Subject: a two-armed robot that serves tea

Hello,

We run tea houses and exhibition stands. We want a robot that makes and serves tea in front of guests: two collaborative arms with grippers, on one free-standing unit that also holds the controls. One hand pours from the kettle and the other hands out cups. We expect to take about 50 a year. It is a premium showpiece, so looks and smooth motion come before cost.

It works at our own table, 1,035 mm wide, 520 mm deep and 680 mm high, with a tray surface at 733 mm. A kettle shelf reaches 172 mm back from the table's rear edge, and the robot stands straight behind it. The table's plinth is 50 mm high and ends 30 mm in front of that rear edge. The full kettle weighs 1.9 kg. We hold it by a bar 14 mm wide and 20 mm thick, 110 mm from the kettle's middle. Cups are up to 70 mm across.

Each arm carries 5 kg at its tool face, gripper included. It reaches at least 800 mm from the shoulder and returns to a taught point within 0.1 mm. For shows behind a rope, the hand should manage 2 m/s. The jaws open to at least 80 mm. The tool face follows ISO 9409-1-50-4-M6, as we will buy other tools later.

Guests stand within reach, so contact must stop the arms within ISO/TS 15066. An emergency stop must carry to the front of the table. If the mains fails, the arms stay up and the kettle stays held. The arms need IP54 against steam and splashes.

The stand may take 1,550 x 750 mm of floor. The whole may weigh 270 kg without the table and runs from one 230 V, 16 A outlet.

Your builder will have what robot makers usually have: machining, sheet metal, welding, printing, coating and electronics assembly, with outside foundries, forges, moulders and drive suppliers.

Regards

---

**What a pour asks of the arm**

1. **Loads.** With the hand turned outward, the tool face is 784 + √(102.5² + 94²) = 923 mm from the shoulder. The payload alone then asks 5 x 9.81 x 0.923 = 45 N m. With the arm's own weight I estimate 120 N m, stretched out level. The full kettle twists in the jaws with 1.9 x 9.81 x 0.11 = 2.1 N m.

2. **Six joints an arm.** A spout needs three positions and three angles. The upper arm is 408 mm, the forearm 376 and the wrist offset 102.5, together 886.5 mm.

**Arms that hang behind the table**

3. **Hung from a T-column.** Arms standing on the cabinet would have level shoulder and elbow axes, whose motors lift the weight all day. Instead, the bases sit on the ends of a beam, with J1 pointing outward and 15° down. In the serving stance J2, J3 and J4 then stand within 20° of upright, and their bearings carry most of the weight. J1 does most of the lifting. The J2 point is at 1,250 - 122 sin 15° - 140.5 cos 15° = 1,083 mm, 350 over the tray.

4. **Column for stiffness.** The beam is 140 x 5 mm steel tube and the post 133 x 5. Both arms forward bend the post with 240 N m, which is 240,000 / 62,000 = 3.9 MPa. Strength is no issue. The post tilts by 240,000 x 435 / (210,000 x 4.12 million) = 0.00012 rad, or 0.1 mm at full reach.

5. **A floor plate as ballast.** Its 1,380 x 640 x 8 mm weighs 55 kg and sets the front feet 230 mm ahead of the column. The loaded robot, about 250 kg, resists tipping with 250 x 9.81 x 0.23 = 560 N m against the arms' 240 at rest. Braking both J1 at peak asks 2 x 200 = 400, plus the arms' swing and any guest's push; that sum is still to be done, and the braking limited to suit.

**Two joint sizes, repeated**

6. **Three large and three small modules an arm.** One size throughout would be simpler. But a large module weighs about 4.6 kg and a small one 1.5, so the wrist would gain 9.3 kg at about 0.8 m, or 73 N m. The shoulder would then need over 190 N m.

7. **Strain wave gears on frameless motors.** A planetary gear with 3 arcminutes of play would give 0.8 mm at the hand. The large motor gives 1.5 N m at 3,000 rpm. At 120:1 and 75% efficiency that is 135 N m and 150°/s, or 2.3 m/s at the wrist. A 100:1 gear would give 113 N m, too little. A 160:1 gear would give 1.7 m/s, too slow for one joint alone.

8. **The torque path.**

| | Large | Small |
|---|---|---|
| Needed | 120 N m | about 16 N m |
| Motor and gear, rated / peak | 135 / 200 | 22 / 34 |
| Gear, average / repeated peak | 140 / 217 | 27 / 37 |
| Brake clutch at the output | 1.65 x 120 = 198 | 0.32 x 100 = 32 |

   The small figure has 4 kg at the kettle handle, √(102.5² + 307²) = 324 mm from J4, hence 12.7 N m, plus about 3 for the hand's own weight. Crossed rollers in each gear carry the tilting load.

9. **A pin brake with a slip clutch.** A disc brake would draw more power and lengthen the joint. Here a spring pushes an 8 mm pin into the path of a four-spoke star. The star is clamped between bronze washers, so the clutch absorbs the motion instead of the gear teeth.

10. **Keyhole couplings.** Screws from inside would need open housings. Here hexagon screws stand in a recessed face; the next flange passes over their heads, twists and is tightened from the side. Twelve M4 screws at 4 kN hold 12 x 4,000 x 0.15 x 0.0485 = 349 N m, against the joint's peak of 200. A slit acetal ring and a rubber band close the spanner gap.

11. **Cast housings.** Each is a T of two cylinders in A356, with 4.5 mm walls (small: 3). At 300 of each size a year, investment casting avoids milling a T from solid and needs no die-casting tool. The gate enters level with the heavy ring behind the gear seat, which it must feed.

**Wires through 350° of turn**

12. **A hollow centre.** Four wires, for 48 V and CAN, run down a steel tube that turns with the output. Plastic bushes guard both mouths. Travel is ±175°. The gripper's cable hangs outside in loops, which keeps the bore small.

**Holding a kettle and a cup**

13. **Parallel jaws on a self-locking screw.** A motor turns an M6 screw; its nut rocks two cranks, and each finger rides on a 60 mm parallelogram. The jaws keep their grip without current. With 315 N at the nut, a jaw closed on the handle presses with 315 / 2 x 20 x cos 24° / 60 = 48 N.

14. **Different fingertips.** Flat pads at 48 N, with friction of 0.8 and a 10 mm mean radius, hold 0.77 N m against the kettle's 2.1. So the left tips have 14.5 mm grooves for the handle, flared 4 mm a side to find it. The right tips are flat, cranked 29° and padded with silicone.

**Water outside, power inside**

15. **Seals.** A foam gasket lies under each cap, lip seals keep gear grease in, and bands cover the couplings.

16. **Cabinet.** A welded frame of 40 mm tube carries 1.5 mm skins. Two bought control boxes stand inside, each with a 1,500 W supply; three large motors give 3 x 470 = 1,410 W at full power, so with losses and the wrist the controller must plan its moves within the supply. The mains unit feeds both boxes and, by a cord through the cabinet's top, the heater's socket strip. Two pendants with stop buttons rest in cradles at the sides, on 4 m cords.

**Making**

- Housings: investment cast, machined, powder-coated. Elbows: sand cast over a core.
- Flanges, rings, bases and tool ends: turned 6061, anodised.
- Rotor shafts: turned 42CrMo4, hardened, seats ground in one holding.
- Brake stars: wire-cut from 2 mm maraging steel, then aged.
- Arm tubes: sawn, ends turned or bored for an even bond line.
- Caps: moulded PC-ABS. At 300 of each size a year their tools are dear; I accept that for the visible surface.
- Gripper links and left tips: milled 7075.
- Stand: sawn tube and laser-cut plate, welded and coated.
- Bought: gears, motors, bearings, seals, solenoids, encoder discs, connectors, control boxes, pendants.

**Assembly and service**

1. Build each rotor with its bearings, rear plate and clutch on the bench. Slide it into the housing on a mandrel, which keeps the magnets off the stator.
2. Fit seal, wave generator, gear, flange and wire tube from the front; brake, encoder and driver boards from the rear.
3. Weld and coat the stand, install the electrics, bolt on the column.
4. Couple each arm from the base outward, connecting its wires, then close the caps.
5. Fit grippers and outer cables, zero the encoders, teach the routine.

A module comes out by its couplings, and its leads stay with it.

**Check against the brief**

- Reach 800 mm: met, 886.5.
- Payload 5 kg: met on the estimated 120 N m against 135, if the closed housing sheds the motor's heat, which a warm run must show. The 120 exceeds the large gear's nominal 87 N m, so it is no pose to work in all day; the gear's life must be worked out from the routine's mean torque.
- Return within 0.1 mm: to be tested.
- Hand speed 2 m/s: met, 2.3 at full reach.
- Jaws 80 mm: met, about 95, which also takes the 70 mm cups.
- Tool face: screws, dowel and centring diameter met. The recess is 6 mm deep, as the standard may ask that and 5 would then be 1 mm short; it leaves 5 mm of floor. The standard's depth is to be looked up before other tools are bought.
- Contact stop: sensed from motor current; to be tested. The speed beside guests must first be worked out from the limits of ISO/TS 15066 and set in the controller. A stop can still spill hot water, so the kettle's path and the guests' distance need a risk assessment.
- Emergency stop at the table: met, as 0.91 m forward and 0.56 m up take about 1.5 m of the 4 m cords.
- Mains failure: the screw keeps the grip. J1's clutch holds 198 N m against 120 at a friction of 0.2, which is to be measured. From rest, J1 may turn up to 90 / 120 = 0.75° before a spoke meets the pin, 12 mm at full reach. An arm caught at speed runs on while the clutch slips; how far is not yet worked out, and may call for a lower speed. The star's blow at full speed would leave spring steel little margin at the spoke root, and a broken spoke could let an arm fall with the kettle. So the star is maraging steel, which yields near 1,900 MPa against about 1,500; thicker spokes gain nothing, as the blow grows with the star's own weight. The star is to be tested before release.
- IP54: to be tested. The model has no seal round the gripper's spindle; the motor must be ordered with one.
- Floor space: met, 1,380 x 642 mm.
- Mass 270 kg: about 245 by estimate (stand steel 161, bought equipment 36, arms 48); to be weighed.
- One outlet: met in serving, at about 500 W. At full output the supplies give 3,000 W, or 13 A before losses; to be measured. The kettle's heater would need a second outlet, so the mains unit also feeds its socket strip. The outlet gives 230 x 16 = 3,680 W, which leaves 3,180 for the heater in serving. The controller holds the two boxes' draw to 3,680 W less the heater's rating, which is entered at set-up. What is your heater's rating?
- Table: met, 8 mm behind the shelf and 10 mm from the plinth. The table must be pulled forward to open the front panels.
- Cost: not costed.

Other weak spots: there are no hard stops, so the controller must keep the links off each other and the stand. It must also limit how far the wrist joints wind up the gripper cable together. Freeing a person from a dead arm takes about 300 N at the wrist, by estimate. Someone pinned may not manage that, so their release is missed. Each control box needs a battery and a release button on the cabinet's outside, drawn and tested before release, with which the motors ease the joints off their pins without mains and carry the arm while it is pushed away. The battery's size has to be worked out, and so has its way past the safety relays to the motors; its weight comes out of the 25 kg to spare. The model lacks the batteries and release buttons.

design.py (build123d, millimetres) builds the pieces and their assembly, and ends with product, the parts list, where each made piece names the folder of its shop programs. Part 1 of 4:

FILE: design.py
"""Dual-arm tea-serving robot: two six-axis arms with grippers on a T-column and cabinet."""
import functools
import math
from types import SimpleNamespace
from typing import NamedTuple

from build123d import *


# ---- Axes
BASE_HEIGHT, SHOULDER_OFFSET, UPPER_ARM, ELBOW_OFFSET, FOREARM, WRIST_OFFSET, TOOL_OFFSET = 122, 140.5, 408, 121.5, 376, 102.5, 94
MOUNT_X, MOUNT_Z, MOUNT_TILT = 310, 1250, 15
TRAVEL = 175  # each way, held by the controller, which also keeps the links off one another and off the stand
POSE = {"left": (13, -4, -89, -26, -54, 84), "right": (8, 17, 99, 37, 48, 78)}

# ---- Metric screws by diameter: pitch, clearance hole, socket head, its counterbore, key, hexagon across flats
THREAD = {d: SimpleNamespace(pitch=p, clear=c, head=h, sink=s, key=k, flats=f) for d, p, c, h, s, k, f in [
    (2, 0.4, 2.4, 3.8, 4.3, 1.5, 4), (2.5, 0.45, 2.9, 4.5, 5, 2, 5), (3, 0.5, 3.4, 5.5, 6, 2.5, 5.5), (4, 0.7, 4.5, 7, 7.5, 3, 7),
    (5, 0.8, 5.5, 8.5, 9, 4, 8), (6, 1, 6.6, 10, 11, 5, 10), (8, 1.25, 9, 13, 14.5, 6, 13), (10, 1.5, 11, 16, 17.5, 8, 16),
    (12, 1.75, 13.5, 18, 20, 10, 18), (16, 2, 17.5, 24, 26, 14, 24), (20, 1.5, 22, 30, 33, 17, 30)]}  # M20 has the fine pitch

# ---- Joint modules. Z is the joint's axis with the output toward -Z; the side branch points along +X.
RECESS, FLANGE_T, SPANNER_GAP = 4, 5, 5  # keyhole coupling
RIM_SLANT, BEAD, BEAD_W, CREASE_DRAFT = 15, 0.6, 3, 12
CAP_DRAFT, CAP_RECESS_W, GASKET_T, CAP_GAP = 3, 7.4, 2, 1.4  # the cap squeezes its foam gasket by 30%
CAP_BEAD, CAP_BEAD_W, CROWN_H, FACET_SLOPE, POST_H = 1.4, 5, 2, 20, 30
CAP_FLOOR, CAP_SHOULDER, CAP_HEAD, CAP_THREAD = 2.5, 4, 6, 5  # the cap's shoulder screws
RING_T, BAND_T, BAND_W, RING_SLIT = 0.8, 2.4, 5.8, 2
FIT, PILOT_FIT, BOND, LEAD_IN = 0.02, 0.06, 0.04, 0.4  # play of a spigot, of a coupling's pilot, of a bonded seat; chamfer
PRESS, TUBE_PRESS, RUNNING, TIGHT = 0.01, 0.03, 0.03, 0.02  # interference of a bearing's turning ring and of the wire tube; a pin's play and interference
CLOSE = 0.005  # play at the gear's pilot, the rotor's bearings and the rear plate: the wave generator runs true within 0.02
POST_ANGLE, PLATE_ANGLE, SPACER_ANGLE, BRAKE_ANGLE, LEAD_ANGLE = 60, 77, 40, 120, 240
PLATE_SPIGOT, LEAD_NOTCH, RIB_T, HUB_T, HUB_L = 3, 8, 2.4, 1.5, 15
SHOULDER_T, WAVE_SPRING_H, TUBE_SEAL_W, FLAT_DEPTH, NOSE_L = 1.5, 2, 3, 0.6, 2.5
BUSH_LIP, BUSH_PRESS = 1, 0.07  # a wire bush's flange, and its interference when dry
STANDOFF_H, STANDOFF_THREAD, SPACER_H, ENCODER_T, BOARD_T = 12, 8, 6, 1, 2
DISC_T, DISC_LAND, ENCODER_GAP = 1.5, 2.5, 1.4  # 0.5 of air over the sensors
POLE_W, TRACK_PITCH = 1.28, 3.6  # of the iC-MU sensor's master and nonius tracks
WHEEL_T, WHEEL_LIFT, SPOKES, SPOKE_TIP = 2, 0.5, 4, 3
LINING_T, LINING_TAB, HUB_SLOT, CLUTCH_PLAY = 1, 1.2, 4, 0.3
PIN_D, PIN_L, PIN_NECK, PIN_NECK_L, PIN_STROKE, PIN_POCKET = 8, 9.5, 2.4, 5, 2.5, 5
BRAKE_SPRING_L, BRAKE_SPRING_FREE, BRAKE_SPRING_D, BRAKE_WIRE, BRAKE_COILS = 6, 12.5, 5, 0.3, 8  # 0.4 N with the pin set, 0.65 N released
PIN_HOLE = PIN_L - PIN_POCKET + BRAKE_SPRING_L
SOLENOID_FEET, SOLENOID_FOOT_T, PIN_GRIP = [(2, -8), (2, 8)], 2, 3
FLANGE_DOWEL, FLANGE_DOWEL_L = 6, 16
DOWEL_FLOAT, DOWEL_PLAY = 1, 0.1  # a dowel's room along its slot, and across those of the output flange
COLLAR_DOWEL_SEAT = 5
GATE_TOP, GATE_H, GATE_SUNK, GATE_R = -10, 22, 3, 1.5  # the housing's gate is level with the heavy ring behind the gear seat
TIE_W, TIE_T, TIE_HOLE, TIE_SPAN = 1.8, 0.9, 2.2, 6.2  # the tie that holds the outgoing power pair to the driver board


class Terminal(NamedTuple):
    """A side-entry screw block on a driver board. mouth: the angle that it opens to; tie: how far in front of it its wires are tied down."""
    x: float
    y: float
    mouth: float
    pitch: float
    wire: float
    tie: float = 0

    @property
    def place(self):
        return Pos(self.x, self.y) * Rot(0, 0, self.mouth)


def module(**sizes):
    """One size of joint module, with the sizes that follow from the given ones."""
    m = SimpleNamespace(**sizes)
    m.mount = m.side - RECESS
    m.face = m.mount - m.offset
    m.ring_z = m.face + FLANGE_T + SPANNER_GAP
    m.bolt_reach = m.bolt_l - m.washer_t
    m.keyhole, m.slot = m.washer + 0.4, THREAD[m.bolt].clear
    m.gear_end = m.gear_seat + m.gear_pilot_l
    m.wave_z = m.gear_end - 0.5 - m.wave_w
    m.wave_end = m.wave_z + m.wave_w + m.wave_hub
    m.web = m.gear_end + 1
    m.lip_z = m.web + m.seal_w
    m.spring_z = m.lip_z + 1
    m.bearing_z = m.spring_z + WAVE_SPRING_H
    m.sleeve_z = m.deck - 6
    m.rear_z = m.sleeve_z - m.bearing_w
    m.wheel_z = m.deck + WHEEL_LIFT
    m.clutch_z = m.wheel_z - LINING_T - WAVE_SPRING_H
    m.groove_z = m.clutch_z - m.clip_t
    m.collar_z = m.wheel_z + WHEEL_T + LINING_T
    m.collar = max(m.clutch, m.disc_bore + 2 * DISC_LAND)
    m.shaft_end = m.collar_z + 4
    m.encoder_z = m.deck + STANDOFF_H
    m.discs = m.encoder_z - ENCODER_GAP - DISC_T, m.encoder_z + ENCODER_T + ENCODER_GAP
    m.sensor_r = m.pole_pairs * POLE_W / math.pi - TRACK_PITCH / 2
    m.board_z = m.encoder_z + ENCODER_T + SPACER_H
    m.tube_end = m.board_z + BOARD_T + 1 + NOSE_L
    m.bush_l = m.tube / 2
    m.post_top = m.deck + POST_H
    m.journal, m.track, m.wave_seat = m.shaft + PRESS, m.shaft - 1, m.shaft - 2
    m.groove_w = m.clip_t + 0.1
    m.wire_flat = m.stator / 2 + 1
    m.lock_angle = m.twist / 2 + 1.5
    m.side_face = Plane((m.mount, 0, 0), x_dir=(0, 0, 1), z_dir=(1, 0, 0))
    m.rim_plane = Plane(Pos(0, 0, m.rim) * Rot(0, -RIM_SLANT, 0))
    return m


LARGE = module(
    name="Large", offset=SHOULDER_OFFSET, barrel=116, neck=113.4, side=66, front=-65.5, rim=46.5, top=78, crotch=4, crease=-38, crease_r=95, cap_edge=5, facet=34,
    cap_wall=2.5, band_bore=108.3, trough=0, gate_w=36,
    pilot=109, bolts=12, bolt=4, bolt_l=14, washer=9, washer_t=1, bolt_circle=97, twist=10, wall=4.5, rib_rings=(19.5, 40), window=14,
    # Size 25 long-cup strain wave unit, 107 x 52, ordered with a hollow rigid wave generator and a dowelled hollow output
    gear=107, gear_bore=107.4, gear_pilot=67, gear_pilot_l=3, gear_body=85, gear_out=73, cup=64, out_z=-69, gear_z=-43, gear_seat=-26, race_w=13, wave_w=11, wave_hub=6.5,
    gear_circle=96, gear_screws=10, gear_screw=5, gear_screw_l=45, gear_sunk=7.5, dowel=4, dowel_l=12, out_circle=56, out_screw=6, out_screw_l=12, hub=36,
    bush_seat=13.2, bush_bore=10,
    tube=15, tube_seat=21, tube_bearing_w=4, tube_race=17,  # 6702 bearing
    shaft=25, shaft_bore=19, bearing=37, bearing_w=7, race=28.8, seal_bore=28, seal=35, seal_w=4,  # 6805 bearings
    clutch_bore=28, clutch=38, clutch_newtons=250, plate_groove=39, hub_groove=26.6, clip_t=1.5, clip_w=3.2,  # DIN 472 and DIN 471 grooves
    stator=85, stator_bore=52, stator_z=-5, stack=23, winding=6, rotor_seat=28,  # frame size 85 x 23
    pin_r=35, star=40, spoke_root=13, spoke_blend=12,
    plate_z=28, plate_screw=4, deck=40, post_r=47, spacer_r=46, disc=56, disc_bore=41, pole_pairs=64, board=102,
    sockets={"bus in": (29, -8), "bus out": (-5, 25), "brake": (-17, 32), "encoder": (-34, -6)},
    terminals={"power in": Terminal(30, 6, 0, 5, 2.6), "power out": Terminal(7, 26, 0, 5, 2.6, 16), "motor": Terminal(-20, -24, 180, 5, 1.8), "wrist out": Terminal(-21, -8, 90, 3.5, 1.6, 10)},
    lane=1.4, loop_h=12.8,
    ratio=120, rated=135, peak=200, speed=150)  # 1.5 N m x 120 x 0.75, at 3000 rpm; the gear bears 140 on average and 217 at peak
SMALL = module(
    name="Small", offset=WRIST_OFFSET, barrel=77, neck=75, side=49, front=-43.5, rim=34, top=59, crotch=3.5, crease=-24, crease_r=62, cap_edge=3.5, facet=21,
    cap_wall=2, band_bore=72.1, trough=-4, gate_w=22,
    pilot=72, bolts=10, bolt=3, bolt_l=12, washer=7, washer_t=0.8, bolt_circle=62, twist=13, wall=3, rib_rings=(13, 25), window=11,
    # Size 17 short-cup strain wave unit, centred by its rim
    gear=70, gear_bore=70, gear_pilot=70, gear_pilot_l=0, gear_body=54, gear_out=46, cup=44, out_z=-51, gear_z=-40.5, gear_seat=-30, race_w=9, wave_w=6, wave_hub=0,
    gear_circle=62, gear_screws=8, gear_screw=3, gear_screw_l=20, gear_sunk=3.2, dowel=3, dowel_l=10, out_circle=37, out_screw=3, out_screw_l=8, hub=25,
    bush_seat=6.4, bush_bore=5,
    tube=8, tube_seat=12, tube_bearing_w=3.5, tube_race=9.4,  # MR128 bearing
    shaft=15, shaft_bore=10, bearing=24, bearing_w=5, race=17.9, seal_bore=14, seal=20, seal_w=3,  # 6802 bearings
    clutch_bore=17, clutch=25, clutch_newtons=75, plate_groove=25.2, hub_groove=16.2, clip_t=1.2, clip_w=2.2,  # DIN 472 and DIN 471 grooves
    stator=50, stator_bore=30, stator_z=-13, stack=14, winding=4, rotor_seat=17,
    pin_r=25, star=25, spoke_root=7, spoke_blend=5,
    plate_z=11, plate_screw=3, deck=23, post_r=30, spacer_r=28.5, disc=30, disc_bore=15, pole_pairs=32, board=67,
    sockets={"bus in": (17, -6), "bus out": (-3, 14), "brake": (-11, 18), "encoder": (-18, -4)},
    terminals={"power in": Terminal(17, 5.5, 0, 3.5, 1.6), "power out": Terminal(5.5, 14.5, 0, 3.5, 1.6, 10), "motor": Terminal(-12, -15, 180, 2.54, 1.2)},
    lane=1.15, loop_h=11.8,
    ratio=100, rated=22, peak=34, speed=180)  # 0.32 N m x 100 x 0.7, at 3000 rpm; the gear bears 27 on average and 37 at peak

# ---- Base, upper arm, forearm and tool end
BASE_D, BASE_T, BASE_CIRCLE, BASE_BORE, BASE_WAIST, BASE_SOCKET_Z = 172, 13, 152, 84, 122, 30.5
UPPER_D, UPPER_WALL, COLLAR_L, COLLAR_NOSE, COLLAR_FLOOR, COLLAR_GRIP, COLLAR_PIN_Z = 86, 5, 26, 108, 5, 9, 12
FORE_D, FORE_WALL, ELBOW_END, ELBOW_WALL, ELBOW_THROAT, FORE_LAP, SEAM_W = 75, 4, 62, 5, 3.5, 28, 2
UPPER_SEAT, FORE_SEAT, TUBE_BOND = 85, 68, 0.2  # the tubes' ends are turned and bored for an even bond line
ELBOW_BACK = [(-51, 13), (-34, -13), (-8, -30), (26, -36.5)]
TOOL_RING_L, TOOL_BORE, TOOL_LEDGE, TOOL_BOARD, TOOL_SOCKET_Z, RING_DOWEL = 11, 52, -79, 50, -72.5, 2.5
ISO_D, ISO_L, ISO_CIRCLE, ISO_PILOT, ISO_DOWEL = 63, 6, 50, 31.5, 6  # ISO 9409-1-50-4-M6

# ---- Gripper. Z points away from the tool face; the fingers open along Y.
GRIP_D, COUPLING_T, GRIP_TOP, MOTOR_D, MOTOR_ROOM, MOTOR_Z, PALM_TOP, PALM_W, LAMP_Z = 75, 11, 46, 50, 54, 37, 72, 24, 22
CRANK_PIVOT, LINK_PIVOT, LINK_L, LINK_SWING = Vector(30, 58), Vector(13, 64), 60, 53
KNUCKLE_L, KNUCKLE_ANGLE, KNUCKLE_LAP, ROCKER_L, ROCKER_D = 32, 48, 9, 20, 8
BLADE_T, SIDE_PLAY, LINK_W, INNER_W, PIVOT_D = 12, 0.1, 11, 34, 4
NUT_W, NUT_H, SPINDLE, BRIDGE_W, BRIDGE_T, BRIDGE_SCREWS, BUFFER_T = 27, 14, 6, 14, 3, 18, 2
FINGER_L, FINGER_T, TIP_T, TIP_W, TIP_START, TIP_SCREWS, PAD_T, PAD_L = 42, 6, 6, 20, 12, (20, 35), 1, 44
STRAIGHT_TIP, TIP_KNEE, TIP_CRANK, TIP_REACH = 108, 57, 29, 58
HANDLE_W, HANDLE_AT, KETTLE_PITCH, GROOVE_W, GROOVE_DEPTH, GROOVE_FLARE = 20, 213, 17, 14.5, 7.5, 4
OPENING = {"left": HANDLE_W - 2 * GROOVE_DEPTH, "right": 74}

# ---- Column and cabinet
BEAM_D, POST_D, COLUMN_WALL, END_D, END_T = 140, 133, 5, 180, 20
BEAM_Z = MOUNT_Z + END_T * math.sin(math.radians(MOUNT_TILT))
BEAM_HALF = MOUNT_X - END_T * math.cos(math.radians(MOUNT_TILT))
CABINET_W, CABINET_FRONT, CABINET_BACK, CABINET_TOP, TOP_T, SKIN_T, SKIN_R = 1050, -140, 280, 780, 5, 1.5, 3
CABINET_Y, CABINET_D = (CABINET_FRONT + CABINET_BACK) / 2, CABINET_BACK - CABINET_FRONT
RISER_W, FOOT_W, FOOT_T, FOOT_EDGE, FOOT_SCREWS = 260, 240, 20, 3, [(x, y) for x in (-98, -40, 40, 98) for y in (-98, 98)]
POST_Z = CABINET_TOP + 2 * FOOT_T
GUSSET_W, GUSSET_H, GUSSET_T, GUSSET_LAND = 48, 82, 10, 10
FLOOR_W, FLOOR_FRONT, FLOOR_BACK, FLOOR_Z, FLOOR_T = 1380, -340, 300, 40, 8
FEET_X, FEET_Y = FLOOR_W / 2 - 50, (-230, 255)
FRAME_TUBE, FRAME_WALL, FRAME_INSET, BEARER_X = 40, 2, SKIN_T, 100
FRAME_X, FRAME_Y = CABINET_W / 2 - FRAME_INSET - FRAME_TUBE / 2, CABINET_D / 2 - FRAME_INSET - FRAME_TUBE / 2
RAIL_Z, SKIN_H = CABINET_TOP - TOP_T - FRAME_TUBE / 2, CABINET_TOP - TOP_T - FLOOR_Z
PANEL_W, PANEL_H, PANEL_X, PANEL_Z, PANEL_GAP, PANEL_EDGE = 450, 640, 249, 417, 1.5, 18
TAB_W, TAB_T = 30, 6
REAR_W, VENT_L, VENT_W, VENT_PITCH, VENT_ROWS, VENT_Z = 400, 200, 6, 16, 6, 220
REAR_X = PANEL_X + (PANEL_W - REAR_W) / 2
BOX_W, BOX_D, BOX_H, BOX_X, BOX_FOOT = 370, 265, 390, 255, 25
GROMMET_Y, GROMMET_D, GLAND_HOLE, GLAND_Z = 165, 50, 16.5, 120
MAINS_W, MAINS_H, MAINS_D, MAINS_Z, SWITCH_Z, SWITCH_D = 110, 150, 90, 650, 685, 42  # IEC 60204-1: the switch stands 600 or more over the floor
BREAKER_W, BREAKER_H, BREAKER_OUT, BREAKER_Z = 72, 45, 4, 625  # four DIN 43880 modules
EARTH_TAB, EARTH_PITCH, EARTH_FRONT, EARTH_REAR = (110, 190), 25, -60, 150
ARM_CABLE, OUTER_CABLE, CORD, ARM_CABLE_X, OUTER_CABLE_X, PLUG_L = 10, 4.5, 8, 7, 17, 26
HEATER_CORD_Y = 16  # the heater's cord passes the top grommet behind the arms' cables
CLIP_Z, CLIP_ANGLE, CLIP_W, CLIP_T, CLIP_LINING, CLIP_EAR = 1170, 20, 12, 1, 2, 6  # DIN 3016-1 clips hold the cables behind the post
PENDANT_W, PENDANT_H, PENDANT_T, PENDANT_Y, PENDANT_TOP, STOP_AT = 340, 235, 58, 65, 745, (-125, -72)
HOOK_ROD, HOOK_EDGE, HOOK_R, HOOK_REACH, HOOK_BACK, HOOK_TIP, HOOK_Z = 8, 1, 12, 70, 55, 35, 420
COIL_TURNS, COIL_W, COIL_H = 4, 170, 260  # each pendant has 4 m of cord
CORD_BIGHT = [(600, -60), (595, -230), (600, -295), (540, -328), (430, -318), (405, -260), (470, -195)]  # where the rest of it lies on the floor plate

# ---- Tea table
TABLE_W, TABLE_FRONT, TABLE_BACK, TABLE_TOP, APRON_H, SHELF_D, SHELF_Z = 1035, -840, -320, 680, 250, 172, 660
DRAWER_W, DRAWER_H, DRAWER_X, DRAWER_Z = 420, 132, 233, 558
TRAY_W, TRAY_D, TRAY_H, TRAY_Y, STONE_W, STONE_D, STONE_AT = 935, 490, 53, -580, 280, 205, (22, 100)
STRIP_W, STRIP_L, STRIP_H, STRIP_AT = 42, 160, 28, (157, 45)
TRAY_TOP, CUP_ROW = TABLE_TOP + TRAY_H, range(-140, 206, 115)

# ---- Taught points: joint angles and the gripper nut's travel, counted from POSE
HALF_POUR, OVER_CUP, GRIP_OPEN, GRIP_CUP = (15, 22, -31, 24, 22, -33), (3, 31.5, 21.5, 106, 15.5, -9), 4.4, -6.4
CUP_LIFT = {0: (16.7, 30.2, 11, 96.4, 27.9, -15.2), 30: (13.6, 30.3, 14.1, 99.4, 25.2, -13.6),
            60: (10.2, 30.5, 16.9, 101.9, 22.1, -12.3), 90: (6.5, 31, 19.4, 104.3, 18.6, -10.5)}

UP, DOWN = (Align.CENTER, Align.CENTER, Align.MIN), (Align.CENTER, Align.CENTER, Align.MAX)
FLIP = Rot(180, 0, 0)


# ======== Sketches and features that several pieces share

def polar(r, angle):
    return r * math.cos(math.radians(angle)), r * math.sin(math.radians(angle))


def ring(d, count, start=0.0):
    return [polar(d / 2, start + k * 360 / count) for k in range(count)]


def above(z):
    """A face at height z that looks up."""
    return Plane.XY.offset(z)


def below(z):
    """A face at height z that looks down."""
    return Plane(Pos(0, 0, z) * FLIP)


def radial(r, angle, z):
    """A face on a cylinder's side that looks outward."""
    return Plane((*polar(r, angle), z), x_dir=(0, 0, 1), z_dir=(*polar(1, angle), 0))


def outline(corners):
    """A polygon. A third number breaks its corner: a chamfer, or a radius if it is negative."""
    points = [c[:2] for c in corners]
    area = sum(a[0] * b[1] - a[1] * b[0] for a, b in zip(points, points[1:] + points[:1]))
    with BuildSketch() as s:
        Polygon(*(points if area > 0 else points[::-1]), align=None)
        for x, y, size in (c for c in corners if len(c) == 3 and c[2]):
            corner = s.vertices().sort_by_distance((x, y, 0))[0]
            chamfer(corner, size) if size > 0 else fillet(corner, -size)
    return s.sketch


def turned(corners, mode=Mode.ADD, on=Plane.XY):
    """Revolves a half section of (radius, height) corners about the normal of a plane."""
    revolve(on.location * (Plane.XZ * outline(corners)), Axis(on.origin, on.z_dir), mode=mode)


def sleeve(bore, outside, z0, z1, edge=0.0):
    """Half section of a plain ring."""
    return [(bore / 2, z0), (outside / 2, z0, edge), (outside / 2, z1, edge), (bore / 2, z1)]


def both_ends(end, length):
    """Half section of a tube whose two ends are alike."""
    return [*end, *((r, length - z, *edge) for r, z, *edge in reversed(end))]


def bar_between(a, b, width):
    """Adds a round-ended bar from a to b to the sketch."""
    a, b = Vector(a), Vector(b)
    with Locations((a + b) / 2):
        SlotCenterToCenter((b - a).length, width, rotation=math.degrees(math.atan2(b.Y - a.Y, b.X - a.X)))


class Holes(NamedTuple):
    """Like holes in one face. kind: drill, flat (bottomed), tap or ream; sink: a counterbore's diameter and depth."""
    face: Plane
    spots: list
    d: float
    depth: float
    kind: str = "drill"
    blind: bool = False
    sink: tuple = (0, 0)

    @property
    def pilot(self):
        """Diameter and depth of the drill."""
        if self.kind == "tap":
            pitch = THREAD[self.d].pitch
            return round(self.d - pitch + 0.001, 2 if self.d < 3 else 1), self.depth + 1.7 * pitch * self.blind
        if self.kind == "ream":
            return round(self.d - 0.2, 1), self.depth + self.blind
        return self.d, self.depth

    def seats(self, lift=0.0):
        """Where the screws' heads bear."""
        return [self.face.location * Pos(x, y, lift - self.sink[1]) for x, y in self.spots]


def tapped(face, spots, d, engaged):
    """Blind threads for screws that go in so far."""
    return Holes(face, spots, d, round(engaged + 1.6 * THREAD[d].pitch, 1), "tap", True)


def dowel_seat(face, spot, d, depth):
    """A blind hole that a dowel is pressed into."""
    return Holes(face, [spot], d - TIGHT, depth, "ream", True)


def counterbored(face, spots, d, depth, sunk=None):
    return Holes(face, spots, THREAD[d].clear, depth, sink=(THREAD[d].sink, sunk or d + 0.2))


def drill(*patterns):
    """Cuts hole patterns into the part that is being built."""
    for h in patterns:
        d, depth = h.pilot
        steps = [(h.sink[0] / 2, 0), (h.sink[0] / 2, -h.sink[1])] * bool(h.sink[0]) + [(h.d / 2, -h.sink[1]), (h.d / 2, -h.depth)]
        if h.blind and h.kind in ("tap", "ream"):
            steps += [(d / 2, -h.depth), (d / 2, -depth)]
        point = 0.3 * d * (h.blind and h.kind != "flat")
        with BuildPart(mode=Mode.PRIVATE) as tool:
            turned([(0, 0), *steps, (0, -depth - point)])
        add([tool.part.moved(h.face.location * Pos(x, y)) for x, y in h.spots], mode=Mode.SUBTRACT)


def revolved(corners, *patterns):
    """A turned piece with its holes."""
    with BuildPart() as p:
        turned(corners)
        drill(*patterns)
    return p.part


def slit_ring(corners, slit):
    """A ring that is open over so many degrees."""
    with BuildPart() as p:
        revolve(Plane.XZ * outline(corners), Axis.Z, 360 - slit)
    return p.part


def plate(sketch, thickness, *patterns):
    """A flat piece with its holes."""
    with BuildPart() as p:
        extrude(sketch, thickness, dir=(0, 0, 1))
        drill(*patterns)
    return p.part


# ======== The keyhole coupling: hexagon screws stand in a recessed face, and a flange twists in under their captive washers

def bolt_spots(m, turn=0.0):
    return ring(m.bolt_circle, m.bolts, 180 / m.bolts + turn)


def coupling_threads(m, face):
    return tapped(face, bolt_spots(m), m.bolt, m.bolt_reach - FLANGE_T)


def coupling_recess(m, face):
    """Cuts the pilot recess, and the notch for the locating screw's head."""
    turned([(0, 0), (m.pilot / 2, 0), (m.pilot / 2, RECESS - 0.3), (m.pilot / 2 + 0.3, RECESS), (0, RECESS)], Mode.SUBTRACT, face)
    with Locations(face.location * Rot(0, 0, m.lock_angle) * Pos(m.pilot / 2 + 2, 0, 0)):
        Box(6, 4, RECESS, align=UP, mode=Mode.SUBTRACT)


def keyholes(m):
    with BuildSketch() as s:
        for shank, head in zip(bolt_spots(m), bolt_spots(m, m.twist)):
            bar_between(shank, head, m.slot)
        with Locations(*bolt_spots(m, m.twist)):
            Circle(m.keyhole / 2)
    return s.sketch


def locating_thread(m, z):
    return tapped(radial((m.pilot - PILOT_FIT) / 2, m.lock_angle, z + RECESS / 2), [(0, 0)], 2, 4)


# ======== Joint module

@functools.cache
def barrel_and_branch(barrel, neck, crotch):
    with BuildPart() as p:
        Cylinder(barrel / 2, 2 * barrel, rotation=(0, 0, 180))
        with Locations(Plane.YZ.rotated((90, 0, 0))):
            Cylinder(neck / 2, barrel, align=UP)
        fillet([e for e in p.edges() if e.geom_type not in (GeomType.LINE, GeomType.CIRCLE)], crotch)
    return p.part


def housing_skin(m, stock=0.0):
    """The T of barrel and branch, with the curved creases at its output end and the bead at its slanted rim."""
    with BuildPart() as creases:
        flare = m.barrel / 2 * math.tan(math.radians(CREASE_DRAFT))
        for way in (1, -1):
            with Locations(Plane((-0.04 * m.barrel, 0, m.crease - m.crease_r), x_dir=(0, 0, -1), z_dir=(0, way, 0))):
                Cone(m.crease_r - 1.5 * flare, m.crease_r + 1.5 * flare, m.barrel, align=UP)
        Cylinder(m.neck / 2, 8 * m.barrel, mode=Mode.SUBTRACT)
    with BuildPart() as bead:
        Cylinder(m.barrel / 2 + BEAD, 2 * m.barrel, rotation=(0, 0, 180))
        split(bisect_by=m.rim_plane.offset(-BEAD_W), keep=Keep.TOP)
    with BuildPart() as p:
        add(barrel_and_branch(m.barrel, m.neck, m.crotch))
        split(bisect_by=above(m.front - stock), keep=Keep.TOP)
        split(bisect_by=Plane.YZ.offset(m.side + stock), keep=Keep.BOTTOM)
        add(creases.part, mode=Mode.SUBTRACT)
        add(bead.part)
        split(bisect_by=m.rim_plane, keep=Keep.BOTTOM)
    return p.part


def gear_room(m, stock=0.0):
    """Seats of the gear unit and the oil seal"""
    r, mouth, seat, lead = m.gear_bore / 2 - stock, m.front - stock, m.gear_seat - stock, 0 if stock else 0.3
    seal, lip, pilot = m.seal / 2 - stock, m.seal / 2 - SHOULDER_T - stock, m.gear_pilot / 2 - stock
    step = [(pilot, seat, lead), (pilot, m.web)] if m.gear_pilot_l else [(m.cup / 2 + 2 + stock, seat), (m.cup / 2 + 1, m.web)]
    return revolved([(0, mouth), (r + lead, mouth), (r, mouth + 0.3), (r, seat), *step, (seal, m.web, lead),
                     (seal, m.lip_z - stock), (lip, m.lip_z - stock), (lip, m.spring_z + stock), (0, m.spring_z + stock)])


def motor_room(m, stock=0.0):
    """Seats of the floating front bearing and the stator, and the ribbed room round the stator's sleeve"""
    inside, hub, hub_top, floor = m.barrel / 2 - m.wall, m.bearing / 2 + 3, m.bearing_z + m.bearing_w, m.web + m.wall + 2
    bearing, stator, ledge = (m.bearing + CLOSE) / 2 - stock, m.stator / 2 - stock, m.stator / 2 - 1.5
    trough, deck = m.trough, m.plate_z + stock
    with BuildPart() as p:
        turned([(0, m.spring_z + stock), (bearing, m.spring_z + stock), (bearing, hub_top, 0.3 * (not stock)),
                (hub, hub_top), (hub, floor, -1.5), (ledge, floor, -1.5), (ledge, m.stator_z + stock), (stator, m.stator_z + stock), (stator, deck, 0.3 * (not stock)),
                (m.stator / 2 + 3.5, deck), (m.stator / 2 + 3.5, trough, -1.5), (inside, trough, -1.5), (inside, m.top), (0, m.top)])
        with BuildSketch(above(trough - 1)):
            with PolarLocations(m.post_r + 2, 3, PLATE_ANGLE):
                Rectangle(11, 9)
        extrude(amount=deck - trough + 1, mode=Mode.SUBTRACT)
        with Locations((m.mount - m.bolt_l + 1.5, 0, trough - 1)):  # a pad behind the coupling threads
            Box(m.barrel, m.barrel, m.barrel, align=(Align.MIN, Align.CENTER, Align.MIN), mode=Mode.SUBTRACT)
    return p.part


def side_pockets(m, stock=0.0):
    """The pockets between the ribs of the side face, and the opening for the wires."""
    inner, middle = m.rib_rings
    face = m.side_face.offset(stock)
    with BuildPart() as p:
        with BuildSketch(face) as s:
            Circle(m.pilot / 2 - 2.5)
            Circle(middle + RIB_T, mode=Mode.SUBTRACT)
            Circle(middle)
            with PolarLocations(m.pilot / 4, m.bolts, 180 / m.bolts):
                Rectangle(m.pilot / 2, RIB_T, mode=Mode.SUBTRACT)
            with PolarLocations(middle + 1, m.bolts, 180 / m.bolts):
                Rectangle(m.pilot / 4, m.bolt + 4, align=(Align.MIN, Align.CENTER), mode=Mode.SUBTRACT)
            with Locations((GATE_TOP, 0)):  # solid pad for the gate
                Rectangle(m.pilot / 2, m.gate_w, align=(Align.MAX, Align.CENTER), mode=Mode.SUBTRACT)
            add(Circle(middle, mode=Mode.PRIVATE) & outline([(0, 0), polar(m.pilot, -360 / m.bolts), polar(m.pilot, 360 / m.bolts)]))
            Circle(inner + RIB_T, mode=Mode.SUBTRACT)
            Circle(inner)
            fillet([v for v in s.vertices() if math.isclose(abs(v.Y), m.gate_w / 2, abs_tol=1e-4)], GATE_R)
        extrude(amount=-m.mount / 2 - stock)
        Cylinder(m.barrel / 2, 2 * m.barrel, rotation=(0, 0, 180), mode=Mode.SUBTRACT)
        with Locations((m.mount + (stock or -GATE_SUNK), 0, GATE_TOP)):  # in the centre pocket the pad is milled back to clear the tube hub's screws
            Box(m.mount, m.gate_w, GATE_H, align=(Align.MAX, Align.CENTER, Align.MAX), mode=Mode.SUBTRACT)
        with BuildSketch(face):
            bar_between((0, 0), (middle - m.window / 2 - 0.5, 0), m.window)
        extrude(amount=m.stator / 2 + 4 - m.mount - stock)
    return p.part


def gear_spots(m):
    return ring(m.gear_circle, m.gear_screws, 180 / m.gear_screws)


def housing_holes(m):
    grip = m.gear_seat - m.ring_z - m.gear_sunk
    holes = {"gear": tapped(below(m.gear_seat), gear_spots(m), m.gear_screw, m.gear_screw_l - grip),
             "gear dowel": dowel_seat(below(m.gear_seat), (-m.gear_circle / 2, 0), m.dowel, m.dowel_l / 2),
             "plate": tapped(above(m.plate_z), ring(2 * m.post_r, 3, PLATE_ANGLE), m.plate_screw, 6),
             "coupling": coupling_threads(m, m.side_face)}  # in the large housing, two run out behind the front ring's spigot
    if m is LARGE:
        holes["collar dowel"] = dowel_seat(m.side_face, (-m.bolt_circle / 2, 0), m.dowel, COLLAR_DOWEL_SEAT)  # clocks the upper arm
    return holes


def housing(m):
    skin, rooms = housing_skin(m), [gear_room(m), motor_room(m), side_pockets(m)]
    with BuildPart() as p:
        add(skin)
        coupling_recess(m, m.side_face)
        for room in rooms:
            add(room, mode=Mode.SUBTRACT)
        drill(*housing_holes(m).values())
    return p.part


def cap_form(m, wall=0.0):
    """The cap's outside or, with a wall, the room in it. Both run on below the rim."""
    low = m.rim - m.barrel / 2 * math.tan(math.radians(RIM_SLANT)) - 2
    r, top, shoulder, crown = m.barrel / 2 + BEAD - wall, m.top - wall, m.top - CROWN_H - wall, m.post_r + 3 - wall / 2
    narrow = r - (shoulder - low) * math.tan(math.radians(CAP_DRAFT))
    with BuildPart() as p:
        if not wall:  # the bead along the rim
            turned([(0, low), (r + CAP_BEAD, low), (narrow + CAP_BEAD, shoulder), (0, shoulder)])
            split(bisect_by=m.rim_plane.offset(CAP_GAP + CAP_BEAD_W), keep=Keep.BOTTOM)
            fillet(p.faces().filter_by(GeomType.PLANE).sort_by(Axis.Z)[-1].edges(), CAP_BEAD - 0.4)
        turned([(0, low), (r, low), (narrow, shoulder, wall - m.cap_edge), (crown, shoulder), (crown - 1, top, -CROWN_H), (0, top)])
        for way in (1, -1):  # the crown falls away in a facet on either side
            split(bisect_by=Plane(Pos(0, way * m.facet, m.top) * Rot(-way * FACET_SLOPE, 0, 0)).offset(-wall), keep=Keep.BOTTOM)
        with BuildSketch(above(m.post_top + CAP_FLOOR * (not wall))):
            with PolarLocations(m.post_r + 8, 3, POST_ANGLE):
                SlotCenterToCenter(16, CAP_RECESS_W + 2 * wall)
        extrude(amount=m.top - m.post_top, taper=-CAP_DRAFT, mode=Mode.SUBTRACT)
    return p.part


def cap_holes(m):
    return Holes(above(m.post_top + CAP_FLOOR), ring(2 * m.post_r, 3, POST_ANGLE), CAP_SHOULDER + 0.4, CAP_FLOOR)


def cap(m):
    outside, room = cap_form(m), cap_form(m, m.cap_wall)
    with BuildPart() as p:
        add(outside)
        add(room, mode=Mode.SUBTRACT)
        split(bisect_by=m.rim_plane.offset(CAP_GAP), keep=Keep.TOP)
        drill(cap_holes(m))
    return p.part


def slanted_circle(r):
    """Four arcs that follow a cylinder's cut by the slanted rim."""
    shift = r * (1 / math.cos(math.radians(RIM_SLANT)) - 1) / (2 - math.sqrt(2))
    with BuildSketch() as s:
        with BuildLine():
            for angle in (0, 180):
                CenterArc(polar(shift, angle), r + shift * (1 - math.sqrt(2)), angle - 45, 90)
                CenterArc(polar(-shift, angle + 90), r + shift, angle + 45, 90)
        make_face()
    return s.sketch


def gasket_outline(m):
    return slanted_circle(m.barrel / 2 + BEAD) - slanted_circle(m.barrel / 2 - m.wall)


def front_ring_section(m):
    bore, spigot = m.gear_body / 2 + 0.1, m.gear / 2 - 0.05
    return [(bore, m.ring_z), (m.neck / 2, m.ring_z, LEAD_IN), (m.neck / 2, m.front - 0.1), (spigot, m.front - 0.1), (spigot, m.gear_z, LEAD_IN), (bore, m.gear_z, LEAD_IN)]


def front_ring_holes(m):
    return counterbored(below(m.ring_z), gear_spots(m), m.gear_screw, m.gear_z - m.ring_z, m.gear_sunk)


def flange_section(m):
    rim, spigot, bore = (m.pilot - PILOT_FIT) / 2, (m.hub + 2 - FIT) / 2, m.tube / 2 + 2
    return [(bore, m.face + HUB_T), (m.hub / 2, m.face + HUB_T), (m.hub / 2, m.face, 0.3), (rim, m.face, LEAD_IN), (rim, m.face + FLANGE_T),
            (m.gear_out / 2, m.face + FLANGE_T, -0.8), (m.gear_out / 2, m.out_z), (spigot, m.out_z), (spigot, m.out_z + 2, LEAD_IN), (bore, m.out_z + 2)]


def output_spots(m):
    return ring(m.out_circle, 4, 31) + ring(m.out_circle, 4, 59)


def flange_holes(m):
    return {"gear": counterbored(below(m.face), output_spots(m), m.out_screw, m.out_z - m.face),
            "hub": Holes(below(m.face + HUB_T), hub_holes(m).spots, 2, m.out_z + 2 - m.face - HUB_T, "tap"),
            "locating": locating_thread(m, m.face)}


# The large flange's screws drive it by friction; two dowels in the gear's output back them up to its momentary torque
OUTPUT_DOWELS = Holes(below(LARGE.out_z), ring(LARGE.out_circle, 2), FLANGE_DOWEL - TIGHT, FLANGE_DOWEL_L / 2, "ream", True)


def dowel_slots():
    """The spigot alone centres the large flange; the dowels bear on the flanks of two radial slots"""
    with BuildSketch() as s:
        with Locations(*OUTPUT_DOWELS.spots):
            SlotCenterToCenter(DOWEL_FLOAT, FLANGE_DOWEL + DOWEL_PLAY)
    return s.sketch


def output_flange(m):
    with BuildPart() as p:
        turned(flange_section(m))
        extrude(above(m.face) * keyholes(m), FLANGE_T, mode=Mode.SUBTRACT)
        if m is LARGE:
            extrude(above(m.face) * dowel_slots(), m.out_z - m.face, mode=Mode.SUBTRACT)
        drill(*flange_holes(m).values())
    return p.part


def hub_section(m):
    """The steel disc in the output flange that the wire tube is pressed into. Its nose takes a bush for the wires, which turn with it."""
    bore, boss, rim, seat = m.bush_seat / 2, m.tube / 2 + 1.5, (m.hub - FIT) / 2, (m.tube - TUBE_PRESS) / 2
    return [(bore, m.face - NOSE_L, 0.2), (m.tube / 2, m.face - NOSE_L, 0.3), (m.tube / 2, m.face), (rim, m.face), (rim, m.face + HUB_T, LEAD_IN),
            (boss, m.face + HUB_T), (boss, m.face + HUB_L, LEAD_IN), (seat, m.face + HUB_L, 0.3), (seat, m.face), (bore, m.face)]


def hub_holes(m):
    return Holes(below(m.face), ring(m.hub - 6.5, 6), THREAD[2].clear, HUB_T)


def tube_section(m, stock=0.0):
    """The wire tube is ground to h6 for its lip seal and its rear bearing, and bored at both ends for its bushes"""
    end = [(m.tube / 2 - 1, m.bush_l + 1), (m.bush_seat / 2, m.bush_l + 0.5), (m.bush_seat / 2, 0, 0.2), (m.tube / 2 + stock, 0, 0.3 + stock)]
    return [(r, m.face + z, *edge) for r, z, *edge in both_ends(end, m.tube_end - m.face)]


def bush_section(m):
    """One is pressed into each mouth of the tube, where damp and warmth tighten it; they guard the wires where they leave."""
    bore, seat, outside, start = m.bush_bore / 2, (m.bush_seat + BUSH_PRESS) / 2, m.tube / 2 + 1.6, m.tube_end - m.bush_l
    return [(bore, start, 0.2), (seat, start, 0.2), (seat, m.tube_end), (outside, m.tube_end), (outside, m.tube_end + BUSH_LIP, 0.3), (bore, m.tube_end + BUSH_LIP, -0.8)]


def shaft_steps(m):
    """Diameter, start and end of each step of the hollow rotor shaft"""
    ends = [m.wave_z, m.wave_end, m.bearing_z - 0.5, m.bearing_z + m.bearing_w, m.stator_z - 2.5, m.stator_z - 1, m.rear_z, m.sleeve_z - 0.3, m.shaft_end]
    return list(zip([m.wave_seat + PRESS, m.track, m.journal, m.rotor_seat, m.rotor_seat + 2, m.rotor_seat - BOND, m.journal, m.track - FIT], ends, ends[1:]))


def ground_steps(m):
    """The seats of wave generator, bearings, seal and brake hub are ground in one holding."""
    return [step for step in shaft_steps(m) if step[0] <= m.journal]


def shaft_flats(m):
    """Distance from the axis, shoulder and free end of the flats that drive the wave generator and the brake hub."""
    return [(m.wave_seat / 2 - FLAT_DEPTH, m.wave_end, m.wave_z), (m.track / 2 - FLAT_DEPTH, m.collar_z, m.shaft_end)]


def shaft_section(m, stock=0.0):
    corners = []
    for k, (d, z0, z1) in enumerate(shaft_steps(m)):
        r = d / 2 + stock * ((d, z0, z1) in ground_steps(m))
        corners += [(r, z0, (0.3 + stock, 0.2, 0.3)[k] if k < 3 else 0), (r, z1, 0.3 * (k > 4) + stock * (z1 == m.shaft_end))]
    return [*corners, (m.shaft_bore / 2, m.shaft_end), (m.shaft_bore / 2, m.wave_z)]


def rotor_shaft(m):
    with BuildPart() as p:
        turned(shaft_section(m))
        for x, z0, z1 in shaft_flats(m):
            with Locations((x, 0, (z0 + z1) / 2)):
                Box(2, m.shaft, abs(z1 - z0), align=(Align.MIN, Align.CENTER, Align.CENTER), mode=Mode.SUBTRACT)
    return p.part


def rear_plate_section(m):
    """The rear bearing locates the rotor both ways: it sits between this plate's shoulder and a retaining ring."""
    rim, spigot, seat, well = m.barrel / 2 - m.wall - 1, (m.stator - CLOSE) / 2, (m.bearing + CLOSE) / 2, m.clutch / 2 + 1
    bore, floor = m.bearing / 2 - SHOULDER_T, m.sleeve_z + SHOULDER_T
    mouth, under, boss = m.rear_z - 4, m.plate_z - PLATE_SPIGOT, m.bearing / 2 + 4
    nose = [(boss, mouth, LEAD_IN), (boss, under)] * (mouth < under)  # it reaches into the motor's end winding
    return [(seat, mouth, LEAD_IN), *nose, (spigot, under, LEAD_IN), (spigot, m.plate_z), (rim, m.plate_z), (rim, m.deck, LEAD_IN),
            (well, m.deck, LEAD_IN), (well, floor), (bore, floor), (bore, m.sleeve_z), (seat, m.sleeve_z)]


def brake_place(m):
    return Rot(0, 0, BRAKE_ANGLE) * Pos(m.pin_r, 0, m.deck)


def rear_plate_holes(m):
    deck, thick = above(m.deck), m.deck - m.plate_z
    return {"housing": counterbored(deck, ring(2 * m.post_r, 3, PLATE_ANGLE), m.plate_screw, thick, thick - 6),
            "posts": tapped(deck, ring(2 * m.post_r, 3, POST_ANGLE), 3, 6),
            "standoffs": tapped(deck, ring(2 * m.spacer_r, 3, SPACER_ANGLE), 2.5, 5),
            "solenoid": tapped(Plane(brake_place(m)), SOLENOID_FEET, 2, 4),
            "brake pin": Holes(Plane(brake_place(m)), [(0, 0)], PIN_D, PIN_HOLE, "flat", True)}


def lead_notch(m):
    """From where to where the notch for the motor's leads runs."""
    return polar(m.stator / 2 - 4, LEAD_ANGLE), polar(m.barrel / 2 + 2, LEAD_ANGLE)

def rear_plate(m):
    with BuildPart() as p:
        turned(rear_plate_section(m))
        turned(sleeve(0, m.plate_groove, m.rear_z - m.groove_w, m.rear_z), Mode.SUBTRACT)
        split(bisect_by=Plane.YZ.offset(m.wire_flat), keep=Keep.BOTTOM)
        with BuildSketch(above(m.deck)):
            bar_between(*lead_notch(m), LEAD_NOTCH)
        extrude(amount=m.plate_z - PLATE_SPIGOT - m.deck, mode=Mode.SUBTRACT)
        drill(*rear_plate_holes(m).values())
    return p.part


def brake_hub_section(m):
    """Stands on the rear bearing's inner ring, and carries the slip clutch, the rotor's code disc and the wire tube's bearing"""
    bore, seat, pilot, top = m.track / 2, (m.tube_seat - PRESS) / 2, (m.disc_bore - BOND) / 2, m.encoder_z - 1
    collar, step = m.collar / 2, m.shaft_end + 0.3
    return [(bore, m.sleeve_z, 0.3), (m.clutch_bore / 2, m.sleeve_z, 0.3), (m.clutch_bore / 2, m.collar_z), (collar, m.collar_z), (collar, m.discs[0], 0.3),
            (pilot, m.discs[0]), (pilot, top, 0.3), (seat, top, 0.3), (seat, step), (bore, step)]


def brake_hub_threads(m):
    return [Holes(radial(m.collar / 2, angle, m.collar_z + 2.4), [(0, 0)], 3, (m.collar - m.track) / 2 + 0.3, "tap") for angle in (0, 90)]


def brake_hub(m):
    with BuildPart() as p:
        turned(brake_hub_section(m))
        turned(sleeve(m.hub_groove, m.clutch, m.groove_z, m.groove_z + m.groove_w), Mode.SUBTRACT)
        with Locations((0, 0, m.collar_z)):
            Box(m.clutch, HUB_SLOT, m.collar_z - m.sleeve_z, align=DOWN, mode=Mode.SUBTRACT)
        drill(*brake_hub_threads(m))
    return p.part


def friction_washer(m):
    """Its two tabs turn it with the brake hub"""
    with BuildPart() as p:
        with BuildSketch():
            Circle(m.clutch / 2)
            Circle((m.clutch_bore + CLUTCH_PLAY) / 2, mode=Mode.SUBTRACT)
            with PolarLocations(m.clutch_bore / 2, 2):
                Rectangle(2 * LINING_TAB, HUB_SLOT - CLUTCH_PLAY)
        extrude(amount=LINING_T)
    return p.part


def brake_wheel(m):
    """A light star whose spokes pass the pin's neck and strike its head. It then slips between two sprung washers at 1.65 N m (small: 0.32),
    about one and a half times what the joint's rated torque asks of it, and brakes a rotor from full speed in under two turns.
    The spokes are short, tapered and widely blended, so that the star's own blow at 3000 rpm stays elastic"""
    root, tip = m.star / 2 - 1.2, m.pin_r - PIN_NECK / 2 - 0.6
    spoke = outline([(root, -m.spoke_root / 2), (tip, -SPOKE_TIP / 2, -0.5), (tip, SPOKE_TIP / 2, -0.5), (root, m.spoke_root / 2)])
    with BuildPart() as p:
        with BuildSketch() as s:
            Circle(m.star / 2)
            with PolarLocations(0, SPOKES):
                add(spoke)
            fillet([v for v in s.vertices() if Vector(v).length < m.star / 2 + 0.1], m.spoke_blend)
            Circle((m.clutch_bore + CLUTCH_PLAY) / 2, mode=Mode.SUBTRACT)
        extrude(amount=WHEEL_T)
    return p.part


def code_hub_section(m):
    """Stands on the inner ring of the wire tube's bearing, which sets the air gap of the output's code disc"""
    bore, foot, neck, boss = (m.tube + FIT) / 2, m.tube_race / 2, m.tube / 2 + 1.5, m.tube / 2 + 2.5
    pilot, rim, z0, back, top = (m.disc_bore - BOND) / 2, m.disc_bore / 2 + DISC_LAND, m.shaft_end + m.tube_bearing_w, m.discs[1] + DISC_T, m.board_z + BOARD_T + 0.5
    return [(bore, z0, 0.2), (foot, z0), (neck, z0 + 0.8), (neck, m.discs[1]), (pilot, m.discs[1], 0.3), (pilot, back), (rim, back), (rim, back + 1.2),
            (boss, back + 1.2), (boss, top, 0.3), (bore, top)]


def code_hub_thread(m):
    return Holes(radial(m.tube / 2 + 2.5, 180, m.board_z + 0.3), [(0, 0)], 2.5, 2.8, "tap")


def board_outline(m, hole, brake_notch):
    """A round board with a flat for the incoming wires, and notches for posts, leads and brake."""
    with BuildSketch() as s:
        Circle(m.board / 2)
        with Locations((m.wire_flat + 1, 0)):
            Rectangle(m.board, m.board, align=(Align.MIN, Align.CENTER), mode=Mode.SUBTRACT)
        with PolarLocations(m.post_r + 4, 3, POST_ANGLE):
            SlotCenterToCenter(8, 7.5, mode=Mode.SUBTRACT)
        for angle, (depth, width) in ((LEAD_ANGLE, (4.5, LEAD_NOTCH + 2)), (BRAKE_ANGLE, brake_notch)):
            with PolarLocations(m.board / 2, 1, angle):
                RectangleRounded(2 * depth, width, 1.5, mode=Mode.SUBTRACT)
        with Locations(*ring(2 * m.spacer_r, 3, SPACER_ANGLE)):
            Circle(2.7 / 2, mode=Mode.SUBTRACT)
        Circle(hole / 2, mode=Mode.SUBTRACT)
    return s.sketch


def tie_holes(terminal):
    return [tuple((terminal.place * Pos(terminal.tie, way * TIE_SPAN / 2)).position)[:2] for way in (1, -1)]


def driver_board(m):
    ties = [spot for terminal in m.terminals.values() if terminal.tie for spot in tie_holes(terminal)]
    return plate(board_outline(m, m.tube + 6.5, (4.5, 6)), BOARD_T, Holes(above(BOARD_T), ties, TIE_HOLE, BOARD_T))


def encoder_board(m):
    """Fitted face down between the two code discs, with a sensor on each side"""
    return plate(board_outline(m, m.tube + 5, (m.board / 2 - m.pin_r + 6.5, 13)).mirror(Plane.XZ), ENCODER_T)


def encoder_socket(m):
    return polar(m.disc / 2 + 7, LEAD_ANGLE - 22)


def sliding_ring(m):
    """A slit strip that closes the spanner gap under the rubber band."""
    return slit_ring(sleeve(m.pilot, m.pilot + 2 * RING_T, 0, BAND_W), RING_SLIT)


def band_section(m):
    """Drawn free, 2% under the sliding ring that it is stretched over."""
    return sleeve(m.band_bore, m.band_bore + 2 * BAND_T, 0, BAND_W)


def brake_pin_section(stock=0.0):
    """The spring stands in a pocket, so that the set pin is still guided over 7 mm."""
    r, neck, pocket = PIN_D / 2 - 0.06, PIN_NECK / 2 + stock, (BRAKE_SPRING_D + 0.5) / 2
    return [(0, PIN_POCKET - PIN_L), (pocket, PIN_POCKET - PIN_L), (pocket, -PIN_L), (r, -PIN_L, 0.3), (r, 0, 0.2), (neck, 0),
            (neck, PIN_NECK_L + PIN_GRIP, 0.3 + stock), (0, PIN_NECK_L + PIN_GRIP)]


def make_large_housing(): return housing(LARGE)
def make_small_housing(): return housing(SMALL)
def make_large_cap(): return cap(LARGE)
def make_small_cap(): return cap(SMALL)
def make_large_gasket(): return plate(gasket_outline(LARGE), GASKET_T)
def make_small_gasket(): return plate(gasket_outline(SMALL), GASKET_T)
def make_large_front_ring(): return revolved(front_ring_section(LARGE), front_ring_holes(LARGE))
def make_small_front_ring(): return revolved(front_ring_section(SMALL), front_ring_holes(SMALL))
def make_large_output_flange(): return output_flange(LARGE)
def make_small_output_flange(): return output_flange(SMALL)
def make_large_tube_hub(): return revolved(hub_section(LARGE), hub_holes(LARGE))
def make_small_tube_hub(): return revolved(hub_section(SMALL), hub_holes(SMALL))
def make_large_wire_tube(): return revolved(tube_section(LARGE))
def make_small_wire_tube(): return revolved(tube_section(SMALL))
def make_large_wire_bush(): return revolved(bush_section(LARGE))
def make_small_wire_bush(): return revolved(bush_section(SMALL))
def make_large_rotor_shaft(): return rotor_shaft(LARGE)
def make_small_rotor_shaft(): return rotor_shaft(SMALL)
def make_large_rear_plate(): return rear_plate(LARGE)
def make_small_rear_plate(): return rear_plate(SMALL)
def make_large_brake_hub(): return brake_hub(LARGE)
def make_small_brake_hub(): return brake_hub(SMALL)
def make_large_friction_washer(): return friction_washer(LARGE)
def make_small_friction_washer(): return friction_washer(SMALL)
def make_large_code_hub(): return revolved(code_hub_section(LARGE), code_hub_thread(LARGE))
def make_small_code_hub(): return revolved(code_hub_section(SMALL), code_hub_thread(SMALL))
def make_large_brake_wheel(): return brake_wheel(LARGE)
def make_small_brake_wheel(): return brake_wheel(SMALL)
def make_large_driver_board(): return driver_board(LARGE)
def make_small_driver_board(): return driver_board(SMALL)
def make_large_encoder_board(): return encoder_board(LARGE)
def make_small_encoder_board(): return encoder_board(SMALL)
def make_large_sliding_ring(): return sliding_ring(LARGE)
def make_small_sliding_ring(): return sliding_ring(SMALL)
def make_large_band(): return revolved(band_section(LARGE))
def make_small_band(): return revolved(band_section(SMALL))
def make_brake_pin(): return revolved(brake_pin_section())
def make_brake_spring(): return revolved(sleeve(BRAKE_SPRING_D - 2 * BRAKE_WIRE, BRAKE_SPRING_D, 0, BRAKE_SPRING_L))


# ---- Bought parts of a module

def make_circular_spline(m):
    """The gear unit's fixed part: rigid ring and outer race of the crossed roller bearing. It is ordered with its dowel slot."""
    race, teeth, race_end = m.gear_out / 2 + 0.04, m.cup / 2 + 0.1, m.out_z + m.race_w + 0.04
    pilot = (m.gear_pilot - CLOSE) / 2
    flange = [(m.gear / 2, m.gear_z), (m.gear / 2, m.gear_seat, LEAD_IN), (pilot, m.gear_seat)] if m.gear_pilot_l else [(pilot, m.gear_z)]
    section = [(race - 1, m.out_z + 1), (m.gear_body / 2, m.out_z + 1, LEAD_IN), (m.gear_body / 2, m.gear_z), *flange,
               (pilot, m.gear_end, LEAD_IN), (teeth, m.gear_end), (teeth, race_end), (race, race_end), (race, m.out_z + 2.96), (race - 1, m.out_z + 2.96)]
    with BuildPart() as p:
        turned(section)
        drill(Holes(below(m.gear_z), gear_spots(m), THREAD[m.gear_screw].clear, m.gear_seat - m.gear_z))
        with BuildSketch(above(m.gear_seat)):  # the pilot alone centres the gear; the housing's dowel bears on the flanks of a radial slot
            with Locations(*housing_holes(m)["gear dowel"].spots):
                SlotCenterToCenter(DOWEL_FLOAT, m.dowel + RUNNING)
        extrude(amount=-m.dowel_l / 2 - 1, mode=Mode.SUBTRACT)
    return p.part


def flexspline_threads(m):
    return Holes(below(m.out_z), output_spots(m), m.out_screw, m.race_w - 2, "flat", True)


def make_flexspline(m):
    """The gear unit's output: inner race and flexible cup."""
    race, race_end, mouth, bore = m.gear_out / 2, m.out_z + m.race_w, m.gear_end - 0.5, m.tube / 2 + 2
    dowels = [OUTPUT_DOWELS] if m is LARGE else []
    return revolved([(m.hub / 2 + 1, m.out_z, LEAD_IN), (race - 1.2, m.out_z), (race - 1.2, m.out_z + 3), (race, m.out_z + 3), (race, race_end), (m.cup / 2, race_end), (m.cup / 2, mouth),
                     (m.cup / 2 - 0.6, mouth), (m.cup / 2 - 0.6, race_end), (bore, race_end), (bore, m.out_z + 2.5), (m.hub / 2 + 1, m.out_z + 2.5)], flexspline_threads(m), *dowels)


def make_wave_generator(m):
    """Its nose takes the lip seal that keeps the grease out of the hollow shaft. The large one has a ground hub, on which the oil seal runs."""
    nose, rim, front, back = m.tube_seat / 2 + 2, m.cup / 2 - 0.7, m.wave_z - TUBE_SEAL_W, m.wave_z + m.wave_w
    hub = [(m.seal_bore / 2, back), (m.seal_bore / 2, m.wave_end, 0.8)] * bool(m.wave_hub)
    with BuildPart() as p:
        turned([(m.tube_seat / 2, front, 0.3), (nose, front), (nose, m.wave_z), (rim, m.wave_z, LEAD_IN), (rim, back, LEAD_IN), *hub, (m.tube_seat / 2, m.wave_end)])
        with BuildSketch(above(m.wave_z)):
            Circle(m.wave_seat / 2)
            with Locations((shaft_flats(m)[0][0] + BOND / 2, 0)):
                Rectangle(2, m.shaft, align=(Align.MIN, Align.CENTER), mode=Mode.SUBTRACT)
        extrude(amount=m.wave_end - m.wave_z, mode=Mode.SUBTRACT)
    return p.part


def make_stator(m):
    bore, iron, copper, z0, z1 = m.stator_bore / 2, (m.stator - BOND) / 2, m.stator / 2 - 2.2, m.stator_z, m.stator_z + m.stack
    return revolved([(bore, z0), (bore + 1, z0), (bore + 1, z0 - m.winding, -2), (copper, z0 - m.winding, -2), (copper, z0), (iron, z0, 0.3),
                     (iron, z1), (copper, z1), (copper, z1 + m.winding, -2), (bore + 1, z1 + m.winding, -2), (bore + 1, z1), (bore, z1)])


def make_rotor(m): return revolved(sleeve(m.rotor_seat, m.stator_bore - 0.8, m.stator_z - 1, m.stator_z + m.stack + 1))
def make_oil_seal(m): return revolved(sleeve(m.seal_bore, m.seal + 0.15, m.web, m.lip_z, 0.3))
def make_tube_seal(m): return revolved(sleeve(m.tube, m.tube_seat + 0.15, m.wave_z - TUBE_SEAL_W, m.wave_z, 0.3))
def make_code_disc(m): return revolved(sleeve(m.disc_bore, m.disc, 0, DISC_T))
def make_bearing_circlip(m): return slit_ring(sleeve(m.plate_groove - 2 * m.clip_w, m.plate_groove, m.rear_z - m.clip_t, m.rear_z), 25)
def make_clutch_circlip(m): return slit_ring(sleeve(m.hub_groove, m.hub_groove + 2 * m.clip_w, m.groove_z, m.clutch_z), 10)


def make_wave_spring(m): return revolved(sleeve(m.bearing - 4, m.bearing - 0.6, m.spring_z, m.bearing_z))
def make_clutch_spring(m): return revolved(sleeve(m.clutch_bore + CLUTCH_PLAY, m.hub_groove + 2 * m.clip_w, m.clutch_z, m.wheel_z - LINING_T))


def bearing_ring(seat, race, width):
    """The inner or the outer ring of a ball bearing."""
    play, edge = (FIT, 0.3) if seat > race else (0, 0)
    r, low, high = race / 2 + play, width / 2 - 0.5 + play, width / 2 + 0.5 - play
    return revolved([(seat / 2, width, edge), (seat / 2, 0, edge), (r, 0), (r, low), (r - 0.5, low), (r - 0.5, high), (r, high), (r, width)])


def make_inner_ring(m): return bearing_ring(m.shaft, m.race, m.bearing_w)
def make_outer_ring(m): return bearing_ring(m.bearing, m.race, m.bearing_w)
def make_tube_inner_ring(m): return bearing_ring(m.tube, m.tube_race, m.tube_bearing_w)
def make_tube_outer_ring(m): return bearing_ring(m.tube_seat, m.tube_race, m.tube_bearing_w)


def make_coupling_screw(m):
    bolt = make_screw("ISO4017", m.bolt, m.bolt_l)
    with BuildPart() as p:
        Cylinder(m.washer / 2, m.washer_t, align=UP)
        with Locations((0, 0, m.washer_t)):
            add(bolt)
    return p.part


def make_cap_screw():
    """Its shoulder is tightened on the post, so the cap's floor bears only the gasket's push: 30 N a screw, or 2.3 MPa."""
    tip, head_h = -CAP_FLOOR - CAP_THREAD, CAP_HEAD / 2
    with BuildPart() as p:
        turned([(0, tip), (1.5, tip, 0.35), (1.5, -CAP_FLOOR), (CAP_SHOULDER / 2, -CAP_FLOOR), (CAP_SHOULDER / 2, 0), (CAP_HEAD / 2, 0), (CAP_HEAD / 2, head_h, 0.3), (0, head_h)])
        with BuildSketch(above(head_h)):
            RegularPolygon(THREAD[3].key / 2, 6, major_radius=False)
        extrude(amount=-0.55 * head_h, mode=Mode.SUBTRACT)
    return p.part


def make_lead_tie(m):
    """Through two holes of the driver board and over the outgoing power pair. It keeps the joint's wind-up off the screw terminal."""
    height = m.terminals["power out"].wire + BOARD_T
    with BuildPart() as p:
        with BuildSketch(Plane.YZ), Locations((0, height / 2)):
            RectangleRounded(TIE_SPAN + TIE_T, height + 2 * TIE_T, TIE_T + 0.5)
            RectangleRounded(TIE_SPAN - TIE_T, height, 0.5, mode=Mode.SUBTRACT)
        extrude(amount=TIE_W / 2, both=True)
        with Locations((0, 0, height + TIE_T / 2)):
            Box(2 * TIE_W, 2 * TIE_W, 3, align=UP)
    return p.part


def make_brake_solenoid():
    """An open-frame push solenoid that stands on two feet over the brake pin. A 48 V pulse starts it across its open gap
    with 1.3 N (0.9 N when hot) against the spring's 0.4 N; a quarter duty then holds it."""
    with BuildPart() as p:
        with Locations((0, 0, PIN_NECK_L)):
            Box(11, 11, 11, align=UP)
        with Locations((2.25, 0, 0)):
            Box(5.5, 21, SOLENOID_FOOT_T, align=UP)
            Box(5.5, 11, PIN_NECK_L, align=UP)
            Box(6, PIN_D + 1, PIN_NECK_L, align=UP, mode=Mode.SUBTRACT)
        drill(Holes(above(SOLENOID_FOOT_T), SOLENOID_FEET, THREAD[2].clear, SOLENOID_FOOT_T))
        turned([(0, PIN_NECK_L), (2.05, PIN_NECK_L), (2.05, PIN_NECK_L + 3), (3.05, PIN_NECK_L + 3), (3.05, PIN_NECK_L + 7.5 + PIN_STROKE), (0, PIN_NECK_L + 7.5 + PIN_STROKE)], Mode.SUBTRACT)
    return p.part
